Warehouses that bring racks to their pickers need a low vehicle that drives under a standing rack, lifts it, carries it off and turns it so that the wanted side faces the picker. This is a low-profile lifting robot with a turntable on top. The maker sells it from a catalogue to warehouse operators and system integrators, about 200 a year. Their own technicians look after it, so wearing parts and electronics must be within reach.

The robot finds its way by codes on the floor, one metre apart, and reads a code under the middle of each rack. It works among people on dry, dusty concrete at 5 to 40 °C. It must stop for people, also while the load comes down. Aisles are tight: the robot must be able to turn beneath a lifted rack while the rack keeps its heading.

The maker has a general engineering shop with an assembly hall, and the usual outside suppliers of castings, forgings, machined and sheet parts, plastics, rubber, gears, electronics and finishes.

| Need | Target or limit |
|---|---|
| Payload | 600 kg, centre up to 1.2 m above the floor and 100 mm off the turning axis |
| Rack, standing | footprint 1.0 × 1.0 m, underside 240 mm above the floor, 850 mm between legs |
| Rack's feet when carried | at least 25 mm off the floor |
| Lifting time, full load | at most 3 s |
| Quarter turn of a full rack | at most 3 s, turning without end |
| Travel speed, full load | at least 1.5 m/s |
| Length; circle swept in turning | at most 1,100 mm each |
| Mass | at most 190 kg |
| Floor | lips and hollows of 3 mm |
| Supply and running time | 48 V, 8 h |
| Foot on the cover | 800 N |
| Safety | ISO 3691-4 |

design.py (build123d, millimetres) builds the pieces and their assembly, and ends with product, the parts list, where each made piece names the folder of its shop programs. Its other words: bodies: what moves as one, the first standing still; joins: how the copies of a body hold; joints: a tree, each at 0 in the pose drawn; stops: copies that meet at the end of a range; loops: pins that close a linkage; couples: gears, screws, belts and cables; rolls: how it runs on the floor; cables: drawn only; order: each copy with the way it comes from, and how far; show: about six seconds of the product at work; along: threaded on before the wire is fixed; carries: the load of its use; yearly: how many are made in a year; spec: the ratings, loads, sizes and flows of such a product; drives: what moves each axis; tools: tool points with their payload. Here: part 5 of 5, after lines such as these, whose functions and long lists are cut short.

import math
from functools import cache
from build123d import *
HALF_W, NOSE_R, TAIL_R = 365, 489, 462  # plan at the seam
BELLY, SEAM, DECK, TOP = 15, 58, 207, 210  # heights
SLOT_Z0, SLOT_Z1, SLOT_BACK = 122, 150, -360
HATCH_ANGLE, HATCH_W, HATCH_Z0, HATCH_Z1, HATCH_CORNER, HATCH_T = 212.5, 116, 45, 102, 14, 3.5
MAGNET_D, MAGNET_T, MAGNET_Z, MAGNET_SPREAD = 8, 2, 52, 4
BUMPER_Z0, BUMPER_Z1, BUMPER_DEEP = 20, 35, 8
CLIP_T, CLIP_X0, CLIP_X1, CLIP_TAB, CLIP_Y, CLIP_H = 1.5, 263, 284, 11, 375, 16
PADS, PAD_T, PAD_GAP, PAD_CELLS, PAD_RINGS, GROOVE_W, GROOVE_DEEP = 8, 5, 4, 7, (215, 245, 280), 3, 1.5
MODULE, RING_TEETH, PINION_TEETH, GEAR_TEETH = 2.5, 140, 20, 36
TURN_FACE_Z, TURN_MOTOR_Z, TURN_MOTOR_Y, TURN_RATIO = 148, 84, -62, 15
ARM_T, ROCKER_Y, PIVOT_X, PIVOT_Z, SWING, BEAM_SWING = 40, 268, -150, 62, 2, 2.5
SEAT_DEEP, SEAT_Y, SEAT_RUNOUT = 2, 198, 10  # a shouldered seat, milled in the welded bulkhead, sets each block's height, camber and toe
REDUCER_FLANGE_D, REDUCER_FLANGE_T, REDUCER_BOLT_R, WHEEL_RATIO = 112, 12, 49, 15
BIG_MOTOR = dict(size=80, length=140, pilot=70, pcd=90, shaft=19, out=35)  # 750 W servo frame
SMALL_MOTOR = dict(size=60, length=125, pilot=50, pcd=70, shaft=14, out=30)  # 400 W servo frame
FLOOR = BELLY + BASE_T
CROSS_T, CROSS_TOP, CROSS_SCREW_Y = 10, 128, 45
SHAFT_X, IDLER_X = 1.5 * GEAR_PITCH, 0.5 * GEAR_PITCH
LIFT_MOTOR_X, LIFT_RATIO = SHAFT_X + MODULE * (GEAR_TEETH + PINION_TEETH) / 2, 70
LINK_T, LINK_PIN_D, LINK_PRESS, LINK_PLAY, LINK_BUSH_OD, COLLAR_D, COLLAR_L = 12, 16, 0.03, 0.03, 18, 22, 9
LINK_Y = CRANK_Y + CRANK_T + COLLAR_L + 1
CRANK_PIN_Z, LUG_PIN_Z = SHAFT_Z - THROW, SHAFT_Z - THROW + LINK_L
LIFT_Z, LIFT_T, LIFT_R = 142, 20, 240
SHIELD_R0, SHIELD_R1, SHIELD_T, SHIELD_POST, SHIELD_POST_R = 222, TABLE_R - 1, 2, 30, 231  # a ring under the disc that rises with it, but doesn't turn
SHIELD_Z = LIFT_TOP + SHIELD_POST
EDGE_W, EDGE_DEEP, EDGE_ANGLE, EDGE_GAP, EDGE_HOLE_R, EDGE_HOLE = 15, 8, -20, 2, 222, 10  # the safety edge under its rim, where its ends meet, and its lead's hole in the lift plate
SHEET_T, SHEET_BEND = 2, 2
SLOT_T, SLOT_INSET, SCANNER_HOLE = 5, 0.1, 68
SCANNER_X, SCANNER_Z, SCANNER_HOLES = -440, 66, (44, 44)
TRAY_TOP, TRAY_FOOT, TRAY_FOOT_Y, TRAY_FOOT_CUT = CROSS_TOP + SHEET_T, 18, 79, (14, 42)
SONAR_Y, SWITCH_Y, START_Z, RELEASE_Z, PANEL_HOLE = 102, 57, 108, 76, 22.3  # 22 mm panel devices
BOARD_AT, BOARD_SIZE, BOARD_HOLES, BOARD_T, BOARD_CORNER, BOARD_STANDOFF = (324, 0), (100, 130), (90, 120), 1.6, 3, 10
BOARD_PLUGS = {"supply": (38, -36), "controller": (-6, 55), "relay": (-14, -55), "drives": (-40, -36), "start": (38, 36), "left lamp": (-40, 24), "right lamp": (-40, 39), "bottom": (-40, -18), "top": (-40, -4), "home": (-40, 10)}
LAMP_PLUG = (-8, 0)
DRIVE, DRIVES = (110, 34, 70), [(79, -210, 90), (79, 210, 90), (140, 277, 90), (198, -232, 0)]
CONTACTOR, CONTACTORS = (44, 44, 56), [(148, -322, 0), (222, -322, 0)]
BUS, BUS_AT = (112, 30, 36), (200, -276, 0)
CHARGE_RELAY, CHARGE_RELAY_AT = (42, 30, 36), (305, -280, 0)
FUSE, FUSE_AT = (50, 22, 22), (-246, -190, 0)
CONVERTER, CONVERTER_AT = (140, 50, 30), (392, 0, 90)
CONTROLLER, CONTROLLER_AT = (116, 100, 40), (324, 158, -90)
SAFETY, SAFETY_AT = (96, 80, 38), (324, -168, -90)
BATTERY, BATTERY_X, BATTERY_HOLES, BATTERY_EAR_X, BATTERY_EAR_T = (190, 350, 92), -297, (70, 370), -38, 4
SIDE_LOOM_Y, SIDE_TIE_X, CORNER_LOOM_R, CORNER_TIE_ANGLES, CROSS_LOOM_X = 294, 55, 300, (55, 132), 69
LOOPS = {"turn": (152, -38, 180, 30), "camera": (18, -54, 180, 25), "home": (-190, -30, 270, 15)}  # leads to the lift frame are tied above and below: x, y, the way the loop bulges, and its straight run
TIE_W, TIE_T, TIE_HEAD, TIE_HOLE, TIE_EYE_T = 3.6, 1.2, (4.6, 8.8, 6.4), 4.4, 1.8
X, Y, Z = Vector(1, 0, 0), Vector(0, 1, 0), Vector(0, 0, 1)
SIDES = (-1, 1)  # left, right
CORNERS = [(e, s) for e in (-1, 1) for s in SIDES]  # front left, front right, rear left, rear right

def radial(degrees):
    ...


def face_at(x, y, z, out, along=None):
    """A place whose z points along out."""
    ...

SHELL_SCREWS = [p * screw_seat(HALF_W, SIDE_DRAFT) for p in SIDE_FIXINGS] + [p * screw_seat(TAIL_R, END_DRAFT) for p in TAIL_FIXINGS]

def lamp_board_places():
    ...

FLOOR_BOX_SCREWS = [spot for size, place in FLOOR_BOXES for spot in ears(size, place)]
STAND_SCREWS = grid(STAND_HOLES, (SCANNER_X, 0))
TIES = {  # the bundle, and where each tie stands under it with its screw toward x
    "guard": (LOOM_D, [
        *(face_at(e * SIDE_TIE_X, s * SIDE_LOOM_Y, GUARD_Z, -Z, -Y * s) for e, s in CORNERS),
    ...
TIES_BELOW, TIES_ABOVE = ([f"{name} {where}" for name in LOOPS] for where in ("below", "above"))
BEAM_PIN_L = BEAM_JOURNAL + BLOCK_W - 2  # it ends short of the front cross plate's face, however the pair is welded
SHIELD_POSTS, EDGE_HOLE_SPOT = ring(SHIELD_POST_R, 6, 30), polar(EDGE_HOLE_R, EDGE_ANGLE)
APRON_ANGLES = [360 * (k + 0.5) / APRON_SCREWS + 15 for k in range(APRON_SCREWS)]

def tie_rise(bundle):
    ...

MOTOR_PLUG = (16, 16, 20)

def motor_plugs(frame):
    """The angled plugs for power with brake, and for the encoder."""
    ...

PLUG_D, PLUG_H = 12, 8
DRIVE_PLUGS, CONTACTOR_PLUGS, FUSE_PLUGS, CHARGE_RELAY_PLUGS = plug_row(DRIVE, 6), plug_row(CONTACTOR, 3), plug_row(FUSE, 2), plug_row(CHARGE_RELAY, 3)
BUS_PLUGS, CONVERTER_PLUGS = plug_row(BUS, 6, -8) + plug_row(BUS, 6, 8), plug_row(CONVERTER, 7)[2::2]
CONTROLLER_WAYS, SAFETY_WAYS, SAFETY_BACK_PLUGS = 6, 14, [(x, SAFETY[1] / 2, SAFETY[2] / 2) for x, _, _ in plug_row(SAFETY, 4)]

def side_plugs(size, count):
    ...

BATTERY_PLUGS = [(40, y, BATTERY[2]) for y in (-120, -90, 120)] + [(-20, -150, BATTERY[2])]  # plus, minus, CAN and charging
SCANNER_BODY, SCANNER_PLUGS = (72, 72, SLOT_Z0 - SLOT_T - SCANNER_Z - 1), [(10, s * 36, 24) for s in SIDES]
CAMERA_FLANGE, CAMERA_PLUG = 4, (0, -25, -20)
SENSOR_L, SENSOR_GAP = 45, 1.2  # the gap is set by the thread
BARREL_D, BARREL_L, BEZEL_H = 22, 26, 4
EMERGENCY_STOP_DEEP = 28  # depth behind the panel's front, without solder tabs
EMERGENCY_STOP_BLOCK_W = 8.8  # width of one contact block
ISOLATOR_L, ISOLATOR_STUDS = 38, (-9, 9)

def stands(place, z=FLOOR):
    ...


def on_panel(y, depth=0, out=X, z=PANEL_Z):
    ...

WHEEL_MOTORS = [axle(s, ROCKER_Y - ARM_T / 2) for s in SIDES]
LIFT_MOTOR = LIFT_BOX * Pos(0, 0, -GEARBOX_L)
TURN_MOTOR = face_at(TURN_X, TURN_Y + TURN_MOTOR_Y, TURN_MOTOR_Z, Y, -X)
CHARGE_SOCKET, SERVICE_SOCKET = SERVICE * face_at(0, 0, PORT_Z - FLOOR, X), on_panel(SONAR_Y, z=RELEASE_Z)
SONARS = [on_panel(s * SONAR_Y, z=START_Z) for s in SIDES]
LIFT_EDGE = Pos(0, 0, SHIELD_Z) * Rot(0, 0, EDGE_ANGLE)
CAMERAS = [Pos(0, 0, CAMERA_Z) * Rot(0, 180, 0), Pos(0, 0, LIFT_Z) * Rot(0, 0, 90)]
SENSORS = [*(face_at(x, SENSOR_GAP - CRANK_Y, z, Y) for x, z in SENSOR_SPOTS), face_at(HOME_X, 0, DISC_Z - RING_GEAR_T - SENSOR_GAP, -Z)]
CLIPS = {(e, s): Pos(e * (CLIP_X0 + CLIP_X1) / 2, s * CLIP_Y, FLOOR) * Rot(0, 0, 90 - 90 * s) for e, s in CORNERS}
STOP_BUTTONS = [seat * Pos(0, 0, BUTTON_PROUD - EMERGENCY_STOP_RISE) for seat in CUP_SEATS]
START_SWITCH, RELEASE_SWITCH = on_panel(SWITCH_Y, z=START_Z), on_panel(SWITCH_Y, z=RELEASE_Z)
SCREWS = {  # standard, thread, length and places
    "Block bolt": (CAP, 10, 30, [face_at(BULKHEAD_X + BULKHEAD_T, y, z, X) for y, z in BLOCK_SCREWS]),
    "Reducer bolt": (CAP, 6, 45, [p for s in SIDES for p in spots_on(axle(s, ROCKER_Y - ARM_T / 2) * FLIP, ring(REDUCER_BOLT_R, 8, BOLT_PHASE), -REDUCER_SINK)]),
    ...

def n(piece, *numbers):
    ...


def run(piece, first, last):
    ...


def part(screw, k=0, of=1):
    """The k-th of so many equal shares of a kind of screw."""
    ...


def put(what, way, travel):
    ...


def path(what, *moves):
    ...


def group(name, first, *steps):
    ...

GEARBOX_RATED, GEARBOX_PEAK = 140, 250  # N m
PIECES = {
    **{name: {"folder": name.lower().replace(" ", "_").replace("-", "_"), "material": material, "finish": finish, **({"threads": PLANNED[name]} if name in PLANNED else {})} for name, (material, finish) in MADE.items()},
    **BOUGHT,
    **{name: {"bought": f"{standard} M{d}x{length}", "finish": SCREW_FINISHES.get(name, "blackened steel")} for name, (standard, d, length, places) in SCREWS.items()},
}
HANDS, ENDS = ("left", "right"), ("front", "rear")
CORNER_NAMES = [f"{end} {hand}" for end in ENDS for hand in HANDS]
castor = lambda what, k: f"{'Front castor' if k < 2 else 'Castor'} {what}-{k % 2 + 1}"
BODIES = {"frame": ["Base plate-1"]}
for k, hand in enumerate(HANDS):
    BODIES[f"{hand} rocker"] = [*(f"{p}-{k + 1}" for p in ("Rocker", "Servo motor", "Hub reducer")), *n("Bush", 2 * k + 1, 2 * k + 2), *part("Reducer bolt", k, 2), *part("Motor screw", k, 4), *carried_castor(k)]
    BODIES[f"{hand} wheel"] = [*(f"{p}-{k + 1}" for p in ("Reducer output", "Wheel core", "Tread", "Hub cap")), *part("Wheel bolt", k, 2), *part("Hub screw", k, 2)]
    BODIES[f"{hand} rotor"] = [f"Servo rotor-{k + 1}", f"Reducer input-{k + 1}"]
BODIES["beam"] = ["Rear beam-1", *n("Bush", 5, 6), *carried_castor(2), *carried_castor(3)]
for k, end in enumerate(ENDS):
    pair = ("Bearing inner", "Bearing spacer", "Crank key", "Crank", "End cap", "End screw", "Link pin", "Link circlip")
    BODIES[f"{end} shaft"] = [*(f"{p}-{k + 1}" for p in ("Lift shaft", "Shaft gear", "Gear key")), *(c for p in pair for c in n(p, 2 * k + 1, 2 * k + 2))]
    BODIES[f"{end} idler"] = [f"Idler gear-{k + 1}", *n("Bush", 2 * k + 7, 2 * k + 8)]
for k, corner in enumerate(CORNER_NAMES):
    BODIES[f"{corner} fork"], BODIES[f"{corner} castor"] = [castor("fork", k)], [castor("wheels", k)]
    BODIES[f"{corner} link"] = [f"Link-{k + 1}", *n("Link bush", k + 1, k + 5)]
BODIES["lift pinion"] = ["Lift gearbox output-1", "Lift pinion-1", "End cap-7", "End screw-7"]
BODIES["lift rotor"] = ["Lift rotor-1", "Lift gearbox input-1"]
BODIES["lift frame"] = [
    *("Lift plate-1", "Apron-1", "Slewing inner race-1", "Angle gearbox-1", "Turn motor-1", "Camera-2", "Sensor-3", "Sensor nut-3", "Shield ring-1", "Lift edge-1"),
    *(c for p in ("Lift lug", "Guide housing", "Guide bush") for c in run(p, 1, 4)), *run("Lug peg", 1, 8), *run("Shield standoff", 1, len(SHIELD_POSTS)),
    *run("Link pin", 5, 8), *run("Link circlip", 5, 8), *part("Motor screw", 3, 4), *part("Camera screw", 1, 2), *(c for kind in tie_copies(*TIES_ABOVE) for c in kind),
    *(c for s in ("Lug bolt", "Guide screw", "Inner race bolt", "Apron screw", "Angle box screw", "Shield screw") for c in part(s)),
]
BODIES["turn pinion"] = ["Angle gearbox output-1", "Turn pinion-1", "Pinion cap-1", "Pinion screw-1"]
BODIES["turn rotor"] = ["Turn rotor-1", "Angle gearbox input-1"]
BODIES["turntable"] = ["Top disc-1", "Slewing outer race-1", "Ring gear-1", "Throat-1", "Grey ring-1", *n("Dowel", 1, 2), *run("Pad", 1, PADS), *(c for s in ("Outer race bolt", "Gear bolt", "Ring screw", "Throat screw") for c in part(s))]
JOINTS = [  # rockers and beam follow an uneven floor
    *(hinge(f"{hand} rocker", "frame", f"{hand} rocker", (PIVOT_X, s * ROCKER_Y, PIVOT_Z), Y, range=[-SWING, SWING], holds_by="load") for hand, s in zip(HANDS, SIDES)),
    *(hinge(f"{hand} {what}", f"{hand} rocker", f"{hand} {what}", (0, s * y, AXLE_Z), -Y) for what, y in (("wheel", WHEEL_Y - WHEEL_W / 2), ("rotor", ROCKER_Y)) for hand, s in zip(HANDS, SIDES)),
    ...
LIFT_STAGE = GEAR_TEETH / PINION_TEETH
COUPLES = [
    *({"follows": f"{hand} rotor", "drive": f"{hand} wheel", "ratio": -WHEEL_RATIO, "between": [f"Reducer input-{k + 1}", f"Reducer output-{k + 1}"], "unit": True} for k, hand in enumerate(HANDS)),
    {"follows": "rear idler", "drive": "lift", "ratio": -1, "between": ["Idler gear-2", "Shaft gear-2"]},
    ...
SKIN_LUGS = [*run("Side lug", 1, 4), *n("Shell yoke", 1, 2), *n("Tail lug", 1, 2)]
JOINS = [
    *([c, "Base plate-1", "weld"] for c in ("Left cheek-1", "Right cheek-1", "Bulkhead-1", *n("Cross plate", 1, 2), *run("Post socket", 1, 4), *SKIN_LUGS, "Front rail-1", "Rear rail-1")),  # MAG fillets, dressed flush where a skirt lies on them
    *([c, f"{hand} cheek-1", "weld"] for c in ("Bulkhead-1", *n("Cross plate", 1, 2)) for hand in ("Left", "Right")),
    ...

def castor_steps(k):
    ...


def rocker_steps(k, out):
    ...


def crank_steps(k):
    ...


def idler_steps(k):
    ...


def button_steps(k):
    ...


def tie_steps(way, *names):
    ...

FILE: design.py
def skirt_steps(k, end):
    name, e = end.capitalize(), 2 * k - 1
    clips = n("Left-hand clip", k + 1) + n("Right-hand clip", k + 1)
    return [
        put(f"{name} skirt-1", X * e, 450), *(put(f"Skirt screw-{3 * k + j + 1}", way, 30) for j, way in enumerate((-Y, Y, X * e))), put(f"{name} bumper-1", X * e, 260),
        put(clips[0], Y * e, 70), put(clips[1], -Y * e, 70), put(part("Clip screw", k, 2), Z, 200),
    ]


ORDER = [  # screws into metal are set with medium threadlocker, and the open gears are greased
    {"put": ["Base plate-1"]},
    put(["Left cheek-1", "Right cheek-1"], Z, 150), put("Cross plate-2", Z, 150), put("Cross plate-1", Z, 150), put("Bulkhead-1", Z, 150),
    put(["Front rail-1", "Rear rail-1"], Z, 150), put([*run("Post socket", 1, 4), *SKIN_LUGS], Z, 150), put(n("Stop pad", 1, 2), Z, 150),  # the cheeks are bored before sockets and lugs are welded on
    group("beam", "Rear beam-1", put("Bush-5", X, 20), put("Bush-6", -X, 20), *castor_steps(2), *castor_steps(3)),
    put("@beam", Z, 200), path("Beam pin-1", X * (BEAM_PIN_L + 0.2), Z * 150), path("End cap-8", -X * 10, Z * 150), path("End screw-8", -X * 22, Z * 150),  # driven from the front, before the shafts are in
    path(n("Steady dowel", 1, 2), -Y * 20, Z * 150),
    group("lift drive", ["Lift gearbox-1", "Lift gearbox input-1", "Lift gearbox output-1"], put(["Lift motor-1", "Lift rotor-1"], Y, 50), put(part("Motor screw", 2, 4), Y, 150)),
    path("@lift drive", Y * 46, Z * 150), put(part("Gearbox bolt"), -Y, 200),  # driven straight in through the left cheek's dip
    *tie_steps(Z, *TIES_BELOW),
    path(n("Shaft gear", 1, 2), -Y * 40, Z * 150),  # a setting pin holds each from here until the idlers are in
    *(step for k in (1, 2) for step in (group(f"shaft {k}", f"Lift shaft-{k}", put(f"Gear key-{k}", Z, 20)), put(f"@shaft {k}", -Y, 500))),
    *(step for k in range(4) for step in crank_steps(k)),
    *idler_steps(0), *idler_steps(1),
    path("Lift pinion-1", -Y * 30, Z * 150), path("End cap-7", -Y * 15, Z * 150), path("End screw-7", -Y * 27, Z * 150),
    group("steady", "Steady-1", put("Needle bearing-1", -Y, 20)), path("@steady", -Y * 12.5, Z * 150), path(part("Steady bolt"), -Y * 57, Z * 150),
    *(path(f"{piece}-{k}", Y * out, X * -20, Z * 150) for k in (1, 2) for piece, out in (("Sensor", 25), ("Sensor nut", 35))),
    put(run("Camera standoff", 1, 4), Z, 150), put("Camera-1", Z, 150), put(part("Camera screw", 0, 2), Z, 150),
    *tie_steps(Z, "cheeks", "floor", "dip"),
    path(n("Pivot block", 1, 2), -X * (SEAT_DEEP + 1), Z * 150), put(part("Block bolt"), X, 200),
    *rocker_steps(0, -Y), *rocker_steps(1, Y),
    put([*run("Guide post", 1, 4), *run("Guard pillar", 1, 4), *run("Nose pillar", 1, 4), *n("Tail pillar", 1, 2)], Z, 200),  # the posts are pressed in, the pillars screwed in by their flats
    put([*run("Servo drive", 1, 4), *n("Contactor", 1, 2), "Bus block-1", "Main fuse-1", "Converter-1", "Charge relay-1"], Z, 200), put(run("Unit screw", 1, len(FLOOR_BOX_SCREWS)), Z, 200),
    group(
        "lift frame", "Lift plate-1", put(["Slewing inner race-1", "Slewing outer race-1"], Z, 40), put(part("Inner race bolt"), -Z, 50), put("Camera-2", -Z, 40), put(part("Camera screw", 1, 2), -Z, 50),
        put("Sensor-3", -Z, 40), put("Sensor nut-3", -Z, 40), *tie_steps(-Z, *TIES_ABOVE),
        group("turn drive", ["Angle gearbox-1", "Angle gearbox input-1", "Angle gearbox output-1"], put(["Turn motor-1", "Turn rotor-1"], -Y, 50), put(part("Motor screw", 3, 4), -Y, 140)),
        put("@turn drive", -Z, 60), put(part("Angle box screw"), Z, 40), put("Turn pinion-1", Z, 30), put("Pinion cap-1", Z, 20), put("Pinion screw-1", Z, 20),
        put(run("Shield standoff", 1, len(SHIELD_POSTS)), Z, 20), put("Apron-1", Z, 80), *(put(f"Apron screw-{k + 1}", radial(a), 20) for k, a in enumerate(APRON_ANGLES)),
    ),
    put("@lift frame", Z, 160), put(part("Lug bolt"), Z, 60),  # the lugs stand up on their pegs and slide into the plate's slots
    *(step for k in range(1, 5) for step in (group(f"guide {k}", f"Guide housing-{k}", put(f"Guide bush-{k}", -Z, 50)), put(f"@guide {k}", Z, 130))), put(part("Guide screw"), Z, 50),  # each housing finds its post
    group("service port", "Service bracket-1", put("Charge socket-1", radial(HATCH_ANGLE), 50), put("Panel nut-7", -radial(HATCH_ANGLE), 40)), put("@service port", Z, 200),
    group(
        "tail", "Tail tray-1", put(run("Clinch nut", 1, 4), -Z, 120), put("Clinch nut-5", Z, 20), put(run("Board standoff", 1, 4), -Z, 120), put(n("Grommet", 1, 2), Z, 20), *tie_steps(-Z, "tray"),
        put(["Service socket-1", *n("Rear sensor", 1, 2)], X, 60), put(run("Panel nut", 4, 6), -X, 200),
        put(["Start switch-1", "Start button-1"], X, 60), put("Panel nut-2", -X, 200), put("Brake release-1", X, 60), put("Panel nut-3", -X, 200),
        put("Isolator-1", -X, 200), put("Panel nut-1", X, 40), put(["Charge block-1", *n("Charge contact", 1, 2)], X, 40), put(part("Charge screw"), -X, 200),
    ),
    put("@tail", Z, 200), put(run("Bracket screw", len(STAND_SCREWS) + 1, len(SCREWS["Bracket screw"][3])), Z, 200),
    put(["Interface board-1", "Controller-1", "Safety relay-1"], Z, 100), put([*part("Board screw"), *run("Unit screw", len(FLOOR_BOX_SCREWS) + 1, len(SCREWS["Unit screw"][3]))], Z, 100),
    group("guard", "Guard ring-1", put("Guard hoop-1", Z, 20), *tie_steps(-Z, "guard")), put("@guard", Z, 80), put(part("Guard screw"), Z, 30),
    group("shield", "Shield ring-1", put("Lift edge-1", -Z, 20)), put("@shield", Z, 40), put(part("Shield screw"), Z, 30),
    group("disc", "Ring gear-1", put(n("Dowel", 1, 2), Z, 40), put("Top disc-1", Z, 30), put(part("Gear bolt"), Z, 40)),
    put("@disc", Z, 60), put(part("Outer race bolt"), Z, 50), put("Throat-1", Z, 60), put(part("Throat screw"), Z, 30), put("Grey ring-1", Z, 30), put(part("Ring screw"), Z, 30), put(run("Pad", 1, PADS), Z, 30),
    *skirt_steps(0, "front"), *skirt_steps(1, "rear"),
    path("Battery-1", -X * 50, Z * 40, -X * 300), put(part("Battery bolt"), Z, 200),  # battery, scanner, nose and shell come out again past the turntable
    group("scanner", "Scanner stand-1", put("Scanner-1", Z, 20), put(part("Scanner screw"), -Z, 60)), put("@scanner", Z, 200), put(run("Bracket screw", 1, len(STAND_SCREWS)), Z, 200),
    group("nose", "Slot floor-1", put("Slot wall-1", Z, 40), put("Slot roof-1", Z, 40), put("Fascia-1", -X, 200), put(n("Lamp board", 1, 2), Z, 30), put(run("Lamp screw", 1, 4), Z, 30), *button_steps(1)),
    put("@nose", Z, 150), path(run("Nose washer", 1, 4), Z * 5, -X * 120), put(part("Nose screw"), Z, 100),
    group("shell", "Shell-1", put(["Left lens-1", "Right lens-1"], -Z, 150), *button_steps(2)), put("@shell", Z, 200), *(put(f"Shell screw-{k + 1}", p.z_axis.direction, 20) for k, p in enumerate(SHELL_SCREWS)),
    group("hatch", "Hatch-1", *(put(f"Magnet-{k + 1}", -radial(HATCH_ANGLE + s * MAGNET_SPREAD), 20) for k, s in enumerate(SIDES))), put("@hatch", radial(HATCH_ANGLE), 40),
]

# Rails:
#   48 V   battery, 35 Ah, 60 A -> 70 A fuse -> isolator -> bus block -> two contactors in series -> bus block, all in 10 mm2; minus goes straight to the bus block
#   48 V   behind both contactors, a 30 A fuse and a drive for each motor. The wheel drives are set to 30 A, so both together ask what the pack gives, and to 45 A under 0.3 m/s, where the pack gives a fifth of that:
#          1.7 kN to start over a lip. The lift works only while the wheels stand, and the turntable only at turning speed
#   48 V   between the contactors, a 5 A fuse and the precharge resistor; the safety relay closes the second contactor 0.5 s after the first
#   48 V   charging block, 16 A -> charge relay -> 25 A fuse -> bus block, behind isolator and main fuse. Charging ends at 95 %, so the pack always takes the current of braking
#   48 V   hand charger, 16 A -> socket behind the hatch -> the pack's own fused charging plug. It needs no relay or controller, wakes a flat pack, and feeds the robot if the pack has tripped
#   24 V   bus block, behind the isolator -> 5 A fuse -> converter, 6 A, which cuts itself out with 10 % of the pack left -> interface board, which fuses four branches:
#          controller with both cameras (3 A); safety relay with scanner, coils and brakes (4 A); the drives' logic (1 A); sensors, lamps, sounder and start button (1 A)
# Drive 1 runs the left wheel, 2 the right wheel, 3 the lift and 4 the turntable. Each has one lead for phases and brake, and one for the encoder.
# CAN runs from the controller over the board through drives 4, 1, 2 and 3 to the battery, and from the board to the safety relay. Scanner, cameras and service socket are on the controller's Ethernet.
# Each drive has a lead of its own from the safety relay: two pulse-tested channels of safe torque off, the quick stop, both poles of the brake's supply, and the encoder's signals back.
# From the wheels' speeds and the lift's end sensors the relay picks the scanner's field: long at speed, as wide as the rack when laden, narrow between a rack's legs at 0.3 m/s or less.
# A broken field makes the drives brake at 1 m/s2 empty and 0.6 m/s2 laden; at standstill, or if that ramp is missed, the relay takes torque and brake supply away. The robot goes on by itself 2 s after the field is clear.
# The laden ramp also holds for starting, and keeps the frame on its rear castors under a load whose centre is up to 1.2 m high and 100 off the axis.
# Stop buttons stop it likewise, and so do bumpers when it is laden; empty, they stop it with the drives' full current. Both then drop the contactors, and latch until the start button is pressed. A mirror contact that stays open bars the start.
# The robot travels nose first. Backward, as into the dock, the relay holds it to 0.08 m/s, or 0.05 laden, from which it stands within 4 of the bumper's 8; the rear sensors stop it 300 short of anything but the dock.
# The safety edge under the shield ring stops the sinking lift within 2, and raises it again.
# The brake release switch overrides the converter's cut-out, and has the relay hold all torque off and feed the two wheel brakes alone, so that the robot can be pushed.
# The safety relay closes the charge relay only while the wheels stand, the controller asks for it and the block's reed switch feels the dock; else the strips are dead.
# The three inductive sensors and the start button reach the controller's inputs over the board, whose transistors switch lamps and sounder.
BEND = 3.6  # bend radius in diameters of a lead that lies still


def socket(place, spot, out, stands_out=PLUG_H, body="frame"):
    """Where a lead leaves a unit, and which way."""
    mouth = place * face_at(*spot, out) * Pos(0, 0, stands_out)
    return body, mouth.position, mouth.z_axis.direction


def on_top(place, plugs):
    return [socket(stands(place), spot, Z) for spot in plugs]


def on_end(size, place, count):
    return [socket(stands(place, TRAY_TOP), spot, -Y) for spot in side_plugs(size, count)]


def on_motor(place, frame, out, body):
    return [socket(Location(), (place * Pos(spot)).position, out, MOTOR_PLUG[0] / 2, body) for spot in motor_plugs(frame)]


def leaving(d, end):
    """A socket's mouth, and the first corner that a lead can turn."""
    return [end[1], end[1] + end[2] * (BEND * d + 1)]

def laid(d, *corners):
    """Points and directions of a lead that is bent round corners."""
    points = [Vector(corner) for corner in corners]
    through = [(points[0], (points[1] - points[0]).normalized())]
    for a, b, c in zip(points, points[1:], points[2:]):
        before, after = (b - a).normalized(), (c - b).normalized()
        half = math.radians(before.get_angle(after) / 2)
        setback = max(BEND * d * math.tan(half), 1.1)
        crown = [(b + (after - before).normalized() * setback * math.tan(half / 2), (before + after).normalized())] if half > math.radians(50) else []
        through += [(b - before * setback, before), *crown, (b + after * setback, after)]
    through.append((points[-1], (points[-1] - points[-2]).normalized()))
    return [(p, way) for k, (p, way) in enumerate(through) if k in (0, len(through) - 1) or min((p - through[k - 1][0]).length, (p - points[-1]).length) > 2]


def lead(d, finish, *runs):
    """Each run is a body and the points that it carries."""
    return {"d": d, "finish": finish, "through": [[body, [round(v, 1) for v in p], [round(v, 3) for v in way]] for body, through in runs for p, way in through]}


def cable(d, finish, start, end, *corners):
    """A lead from socket to socket round corners. From a rocker it hangs free up to its second bend."""
    through = laid(d, *leaving(d, start), *corners, *leaving(d, end)[::-1])
    return lead(d, finish, (start[0], through[:2]), (end[0], through[2:]))


def looped(d, finish, start, end, loop, aside, carried, *corners, outward=0):
    """A drag-chain cable from the lift frame. Between its two ties it rolls in a half circle of 50 radius or more, whose straight runs give the slack for the stroke."""
    x, y, way, straight = LOOPS[loop]
    rise, out = tie_rise(TIES[f"{loop} above"][0]) - outward, radial(way)
    upper, lower = (Vector(x, y, z) + radial(way + 90) * aside for z in (LIFT_Z - rise, FLOOR + rise))
    bow = ((upper + lower) / 2 + out * (straight + (upper - lower).length / 2), -Z)
    behind = out * (BEND * d + TIE_W)
    above = laid(d, *leaving(d, start), *carried, upper - behind, upper + out * straight)
    below = laid(d, lower + out * straight, lower - behind, *corners, *leaving(d, end)[::-1])
    return lead(d, finish, (start[0], above), (end[0], [bow, *below]))


def loom(name, first, count, way, over=18):
    """The middle of the straight run through so many ties of a place, and half of that run."""
    bundle, places = TIES[name]
    seats = [(place * Pos(0, 0, tie_rise(bundle))).position for place in places[first:][:: 2 if name == "guard" else 1][:count]]
    return (seats[0] + seats[-1]) / 2, way * ((seats[0] - seats[-1]).length / 2 + over)


LOOMS = {
    **{hand: loom("guard", k, 2, X, 50) for k, hand in enumerate(HANDS)},
    **{f"{hand} {end}": loom("guard", 4 + 2 * j + k, 1, radial(s * (CORNER_TIE_ANGLES[j] - 90))) for j, end in enumerate(ENDS[::-1]) for k, (hand, s) in enumerate(zip(HANDS, SIDES))},
    **{name: loom("floor", k, 1, X) for k, name in enumerate(("front", "middle", "rear"))},
    "across": loom("cheeks", 0, 2, Y, 25),
    "tray": loom("tray", 0, 1, -Y, 25),
    "dip": loom("dip", 0, 1, -Y, 30),
}


def tied(aside, up, *looms):
    """The corners of a lead's runs in looms, so far off the bundle's middle."""
    return [middle + Z.cross(half).normalized() * aside + Z * up + half * e for middle, half in map(LOOMS.get, looms) for e in (-1, 1)]


def twin(start, end, *corners):
    """Two single cores side by side."""
    pair = cable(4, RED, start, end, *corners)["through"]
    return [{"d": 1.6, "finish": finish, "through": [[body, [x, y + shift, z], way] for body, (x, y, z), way in pair]} for finish, shift in ((RED, -0.9), (BLUE, 0.9))]


RED, BLUE, ORANGE, GREY, GREEN, VIOLET, YELLOW = (f"{colour} rubber" for colour in ("red", "blue", "orange", "grey", "green", "#6a3fa0", "yellow"))
LEFT, RIGHT = ([f"{hand} front", hand, f"{hand} rear"] for hand in HANDS)
battery = [socket(Pos(BATTERY_X, 0, FLOOR), spot, Z) for spot in BATTERY_PLUGS]
fuse, bus, converter, charge_relay = on_top(FUSE_AT, FUSE_PLUGS), on_top(BUS_AT, BUS_PLUGS), on_top(CONVERTER_AT, CONVERTER_PLUGS), on_top(CHARGE_RELAY_AT, CHARGE_RELAY_PLUGS)
contactors, drives = [on_top(place, CONTACTOR_PLUGS) for place in CONTACTORS], [on_top(place, DRIVE_PLUGS) for place in DRIVES]
controller, relay = on_end(CONTROLLER, CONTROLLER_AT, CONTROLLER_WAYS), on_end(SAFETY, SAFETY_AT, SAFETY_WAYS)
isolator = [socket(on_panel(-SWITCH_Y, SHEET_T), (0, y, 0), -Z, ISOLATOR_L) for y in ISOLATOR_STUDS]
motors = [*(on_motor(m, BIG_MOTOR, Z, f"{hand} rocker") for m, hand in zip(WHEEL_MOTORS, HANDS)), on_motor(LIFT_MOTOR, BIG_MOTOR, -X, "frame"), on_motor(TURN_MOTOR, SMALL_MOTOR, Z, "lift frame")]
board = {name: socket(Pos(*BOARD_AT, CROSS_TOP + BOARD_STANDOFF), (x, y, BOARD_T), Z) for name, (x, y) in BOARD_PLUGS.items()}
scanner = [socket(Pos(SCANNER_X, 0, SCANNER_Z), spot, Y * s) for spot, s in zip(SCANNER_PLUGS, SIDES)]
cameras = [socket(place, CAMERA_PLUG, -Y, body=body) for place, body in zip(CAMERAS, ("frame", "lift frame"))]
sensors = [socket(place, (0, 0, 0), Z, SENSOR_L, body) for place, body in zip(SENSORS, ("frame", "frame", "lift frame"))]
lamps = [socket(Pos(0, 0, SLOT_Z1 + SLOT_T) * place, (*LAMP_PLUG, BOARD_T + 2), -X, 0) for place in lamp_board_places()]
stops = [socket(place, (EMERGENCY_STOP_BLOCK_W / 2, 0, 0), -Z, EMERGENCY_STOP_DEEP) for place in STOP_BUTTONS]
relay_back = [socket(stands(SAFETY_AT, TRAY_TOP), spot, Y) for spot in SAFETY_BACK_PLUGS]
lift_edge = socket(LIFT_EDGE, (SHIELD_R1, EDGE_GAP, -2), -X, EDGE_W, "lift frame")
bumpers = [socket(CLIPS[e, -1], (0, 0, CLIP_H / 2), -Y, CLIP_Y - HALF_W) for e in (-1, 1)]
start, service, inlet, *sonars = (socket(place, (0, 0, 0), -Z, BARREL_L) for place in (START_SWITCH, SERVICE_SOCKET, CHARGE_SOCKET, *SONARS))
release = [socket(RELEASE_SWITCH, (x, 0, 0), -Z, BARREL_L) for x in (5, -5)]
charger = socket(on_panel(0), (0, 0, 0), -Z, PLUG_H + SHEET_T)
CABLES = [
    looped(5, BLUE, cameras[1], controller[2], "camera", 0, [(52, -24, 127)], *tied(-0.8, 3.1, "middle", "rear"), (237, -4, 51), (240, 18, 119)),  # Ethernet, with 24 V for the cameras
    cable(5, BLUE, cameras[0], controller[1], (59, -55, 40), *tied(-2.7, -1.8, "middle", "rear"), (244, -28, 60), (252, -45, 122), (238, 131, 152)),
    cable(5, BLUE, scanner[1], controller[0], (-395, 180, 96), (-253, 201, 153), *tied(-4.2, 2, *RIGHT)),
    cable(4, BLUE, service, controller[4], (378, 91, 112), (411, 83, 140), (259, 97, 150)),
    looped(4, GREY, sensors[2], board["home"], "home", 0, [(-190, 14, 104), (-190, 14, 136)], (-135, -12, 31), *tied(3.5, 1.4, "front", "middle", "rear"), (241, 5, 23), (257, 2, 162)),  # sensors, buttons and lamps
    cable(3, GREY, sensors[0], board["bottom"], (-135, -28, 38), *tied(0.8, -4.2, "front", "middle", "rear"), (249, -19, 32), (255, -6, 158)),
    cable(3, GREY, sensors[1], board["top"], (-120, -10, 104), (-87, -7, 34), *tied(3.5, -2.4, "front", "middle", "rear"), (237, -4, 21), (260, -23, 165)),
    cable(4, GREY, start, board["start"], (388, 127, 159)),
    *twin(lamps[0], board["left lamp"], (-259, -217, 168), *tied(3.1, 4.5, *LEFT), (238, -193, 174), (267, -77, 168)),
    *twin(lamps[1], board["right lamp"], (-258, 217, 168), *tied(0, 5.2, *RIGHT), (220, 171, 173), (261, 86, 173)),
    cable(8, ORANGE, motors[2][0], drives[2][0], (152, 272, 146), (144, 249, 143)),  # lift
    cable(5, GREEN, motors[2][1], drives[2][4]),
    looped(7, ORANGE, motors[3][0], drives[3][0], "turn", -2.5, [(181, -80, 132)], *tied(2.5, 0, "dip"), (245, -197, 23), (208, -210, 131)),  # turntable
    looped(5, GREEN, motors[3][1], drives[3][1], "turn", 3.5, [(174, -155, 119), (174, -85, 119)], *tied(-3.5, 0, "dip"), (201, -197, 24), (196, -208, 120)),
    cable(8, ORANGE, motors[0][0], drives[0][2]),  # left wheel
    cable(5, GREEN, motors[0][1], drives[0][4], (69, -163, 121)),
    cable(8, ORANGE, motors[1][0], drives[1][3]),  # right wheel
    cable(5, GREEN, motors[1][1], drives[1][1], (66, 157, 123)),
    cable(6, RED, battery[0], fuse[0], (-260, -172, 145)),  # 10 mm2 as far as the bus block's fuses
    cable(6, RED, fuse[1], isolator[1], (-226, -209, 152), *tied(-2.4, 3.8, *LEFT), (265, -236, 154), (364, -242, 120), *tied(-4.1, -2, "tray")[::-1]),
    cable(6, RED, isolator[0], bus[3], (364, -125, 120), *tied(-3.3, 3.9, "tray"), (400, -234, 126), (284, -266, 102)),
    cable(6, RED, bus[1], contactors[0][0], (157, -299, 109)),
    cable(6, RED, contactors[0][2], bus[2], (187, -289, 112)),
    cable(6, RED, bus[5], contactors[1][0], (238, -299, 123)),
    cable(6, RED, contactors[1][2], bus[11], (279, -263, 136)),
    cable(6, BLUE, battery[1], bus[0], (-215, -194, 145), *tied(-2.8, -3.5, *LEFT[:2]), (128, -291, 131)),
    cable(7, GREY, bus[7], drives[0][0], (119, -310, 141)),  # 2 x 4 mm2 to each drive
    cable(7, GREY, bus[8], drives[1][0], (124, -231, 106), (91, -175, 109), (84, -159, 111), *tied(3.8, -0.6, "across"), (65, 110, 124)),
    cable(7, GREY, bus[9], drives[2][1], (185, -249, 131), (91, -206, 109), (93, -139, 127), *tied(-3.8, -0.6, "across"), (86, 123, 117), (87, 216, 103), (95, 252, 136)),
    cable(7, GREY, bus[6], drives[3][2], (161, -279, 161)),
    cable(7, RED, charger, charge_relay[2], (386, -60, 117), *tied(3, 2.7, "tray"), (401, -222, 98), (361, -260, 92)),  # charging, with the reed switch's cores
    cable(7, RED, charge_relay[1], bus[4], (253, -309, 110)),
    cable(7, RED, inlet, battery[3], (-352, -194, 143)),
    cable(5, GREY, converter[0], bus[10], (373, -55, 107), (371, -136, 112), *tied(2, -4.1, "tray"), (368, -235, 114), (287, -249, 100)),  # the converter
    cable(5, GREY, converter[1], board["supply"], (392, 17, 132), (380, -7, 171)),
    cable(3, GREY, release[1], converter[2], (387, 60, 115), (395, 85, 74)),
    cable(6, GREY, board["controller"], controller[5], (235, 74, 176)),  # supply, CAN and signals
    cable(6, GREY, board["relay"], relay[7], (229, -94, 176)),
    cable(5, VIOLET, board["drives"], drives[3][5], (255, -135, 166), (242, -218, 134)),  # CAN, with 24 V for the drives' logic
    cable(5, VIOLET, drives[3][3], drives[0][3], (200, -200, 119)),
    cable(5, VIOLET, drives[0][5], drives[1][2], (74, -126, 126), *tied(0, 4.9, "across"), (52, 135, 130)),
    cable(5, VIOLET, drives[1][4], drives[2][2], (106, 251, 123)),
    cable(5, VIOLET, battery[2], drives[2][5], (-235, 173, 144), *tied(2.9, -3.7, *RIGHT[:2]), (122, 315, 132)),
    cable(5, YELLOW, scanner[0], relay[12], (-397, -180, 91), (-206, -186, 138), *tied(3.2, -3.8, *LEFT), (230, -205, 160)),  # the stop circuit
    cable(4, YELLOW, stops[0], relay[1], (-352, 210, 90), (-230, 224, 175), *tied(0, 0, *RIGHT[:2]), *tied(2.9, -3.7, "right rear"), (193, 225, 159), (247, 46, 160), (255, -97, 151)),
    cable(4, YELLOW, stops[1], relay_back[3], (312, -235, 145), (382, -232, 154)),
    looped(3, YELLOW, lift_edge, relay[0], "turn", 1.8, [(*EDGE_HOLE_SPOT, SHIELD_Z - 2), (*EDGE_HOLE_SPOT, 126), (163, -79, 125)], *tied(-1.8, 4.1, "dip"), (233, -124, 51), (252, -127, 130), outward=-4.1),
    cable(3, YELLOW, sonars[0], relay_back[2], (392, -95, 145), (398, -160, 150)),
    cable(3, YELLOW, sonars[1], relay_back[1], (396, 11, 136), (383, -87, 142), (380, -135, 146)),
    cable(4, YELLOW, release[0], relay_back[0], (392, -23, 114), (388, -86, 140), (390, -114, 151)),
    cable(3, YELLOW, bumpers[0], relay[11], (-161, -317, 123), (-149, -313, 133), *tied(-6, 0.3, *LEFT[1:]), (198, -234, 148)),
    cable(3, YELLOW, bumpers[1], relay[6], (267, -304, 83), (259, -227, 138)),
    cable(4, YELLOW, contactors[0][1], relay[4], (166, -305, 109), (235, -241, 137)),  # coil and mirror contact
    cable(4, YELLOW, contactors[1][1], relay[5], (233, -283, 114), (248, -231, 131)),
    cable(4, YELLOW, charge_relay[0], relay[13], (267, -251, 107), (253, -231, 127)),
    cable(5, YELLOW, drives[0][1], relay[10], (112, -231, 124), (205, -212, 141), (237, -200, 148)),  # to each drive
    cable(5, YELLOW, drives[3][4], relay[3], (242, -202, 135)),
    cable(5, YELLOW, drives[1][5], relay[2], (99, 256, 133), *tied(-2.9, -3.7, "right rear"), (247, 39, 143), (247, -71, 154)),
    cable(5, YELLOW, drives[2][3], relay[9], (156, 276, 158), *tied(4.2, 2, "right rear"), (254, 140, 173), (267, -25, 152), (241, -113, 144)),
]

PAYLOAD = 600  # kg
MOTOR_SPEED, GEARING = 18000, 0.9  # degrees a second at 3000 rpm; what the gears let through


def drive(joint, case, rotor, torque, ratio, top_speed=1, overload=3):
    """overload: the drive's current limit over the motor's rated current."""
    return {"joint": joint, "by": [case, rotor], "rated": round(torque * ratio * GEARING), "peak": round(overload * torque * ratio * GEARING), "speed": round(top_speed * MOTOR_SPEED / ratio), "brake": True}


product = {
    "name": "Low-profile rotary lifting robot, 600 kg",
    "yearly": 200,
    "pieces": PIECES,
    "bodies": BODIES,
    "joins": JOINS,
    "joints": JOINTS,
    "stops": [
        *({"joint": f"{hand} rocker", "at": e * SWING, "between": [f"Rocker-{k + 1}", f"Stop sleeve-{k + 1}"]} for k, hand in enumerate(HANDS) for e in (-1, 1)),
        *({"joint": "beam", "at": e * BEAM_SWING, "between": ["Rear beam-1", f"Stop pad-{1 + (e < 0)}"]} for e in (-1, 1)),
    ],
    "loops": [{"between": [f"{corner} link", "lift frame"], "at": [e * SHAFT_X, s * (LINK_Y + LINK_T / 2), LUG_PIN_Z], "axis": [0, 1, 0]} for corner, (e, s) in zip(CORNER_NAMES, CORNERS)],
    "couples": COUPLES,
    "rolls": {"along": [-1, 0, 0], "wheels": [*([f"{hand} wheel", f"Tread-{k + 1}"] for k, hand in enumerate(HANDS)), *([f"{corner} castor", castor("wheels", k)] for k, corner in enumerate(CORNER_NAMES))]},
    "drives": [
        *(drive(f"{hand} wheel", f"Servo motor-{k + 1}", f"Servo rotor-{k + 1}", 2.39, WHEEL_RATIO, 1.1, 2.25) for k, hand in enumerate(HANDS)),  # 1.95 m/s empty, at 3300 rpm; the peak is the 45 A for starting
        {**drive("lift", "Lift motor-1", "Lift rotor-1", 2.39, LIFT_RATIO * LIFT_STAGE), "rated": round(GEARBOX_RATED * LIFT_STAGE), "peak": round(GEARBOX_PEAK * LIFT_STAGE)},  # held to the torque that the gearbox bears
        drive("turntable", "Turn motor-1", "Turn rotor-1", 1.27, TURN_RATIO * RING_TEETH / PINION_TEETH),
    ],
    "tools": [{"on": "Top disc-1", "at": [0, 0, TOP], "payload_kg": PAYLOAD}],
    "carries": [{"on": run("Pad", 1, PADS), "newtons": round(9.81 * PAYLOAD)}],
    "cables": CABLES,
    "order": ORDER,
    "show": [
        {"move": {"roll": 300}, "seconds": 1},
        {"move": {"lift": 180}, "seconds": 2.5},
        {"light": True, "seconds": 0.2},
        {"move": {"roll": 700, "turntable": 180}, "seconds": 2},
        {"move": {"lift": 0}, "seconds": 2.5},
    ],
    "spec": {"size": [NOSE_R + TAIL_R + 2 * BUMPER_DEEP, 2 * CLIP_Y, TOP], "grams": 150000, "volts": 48, "run_hours": 8},
}
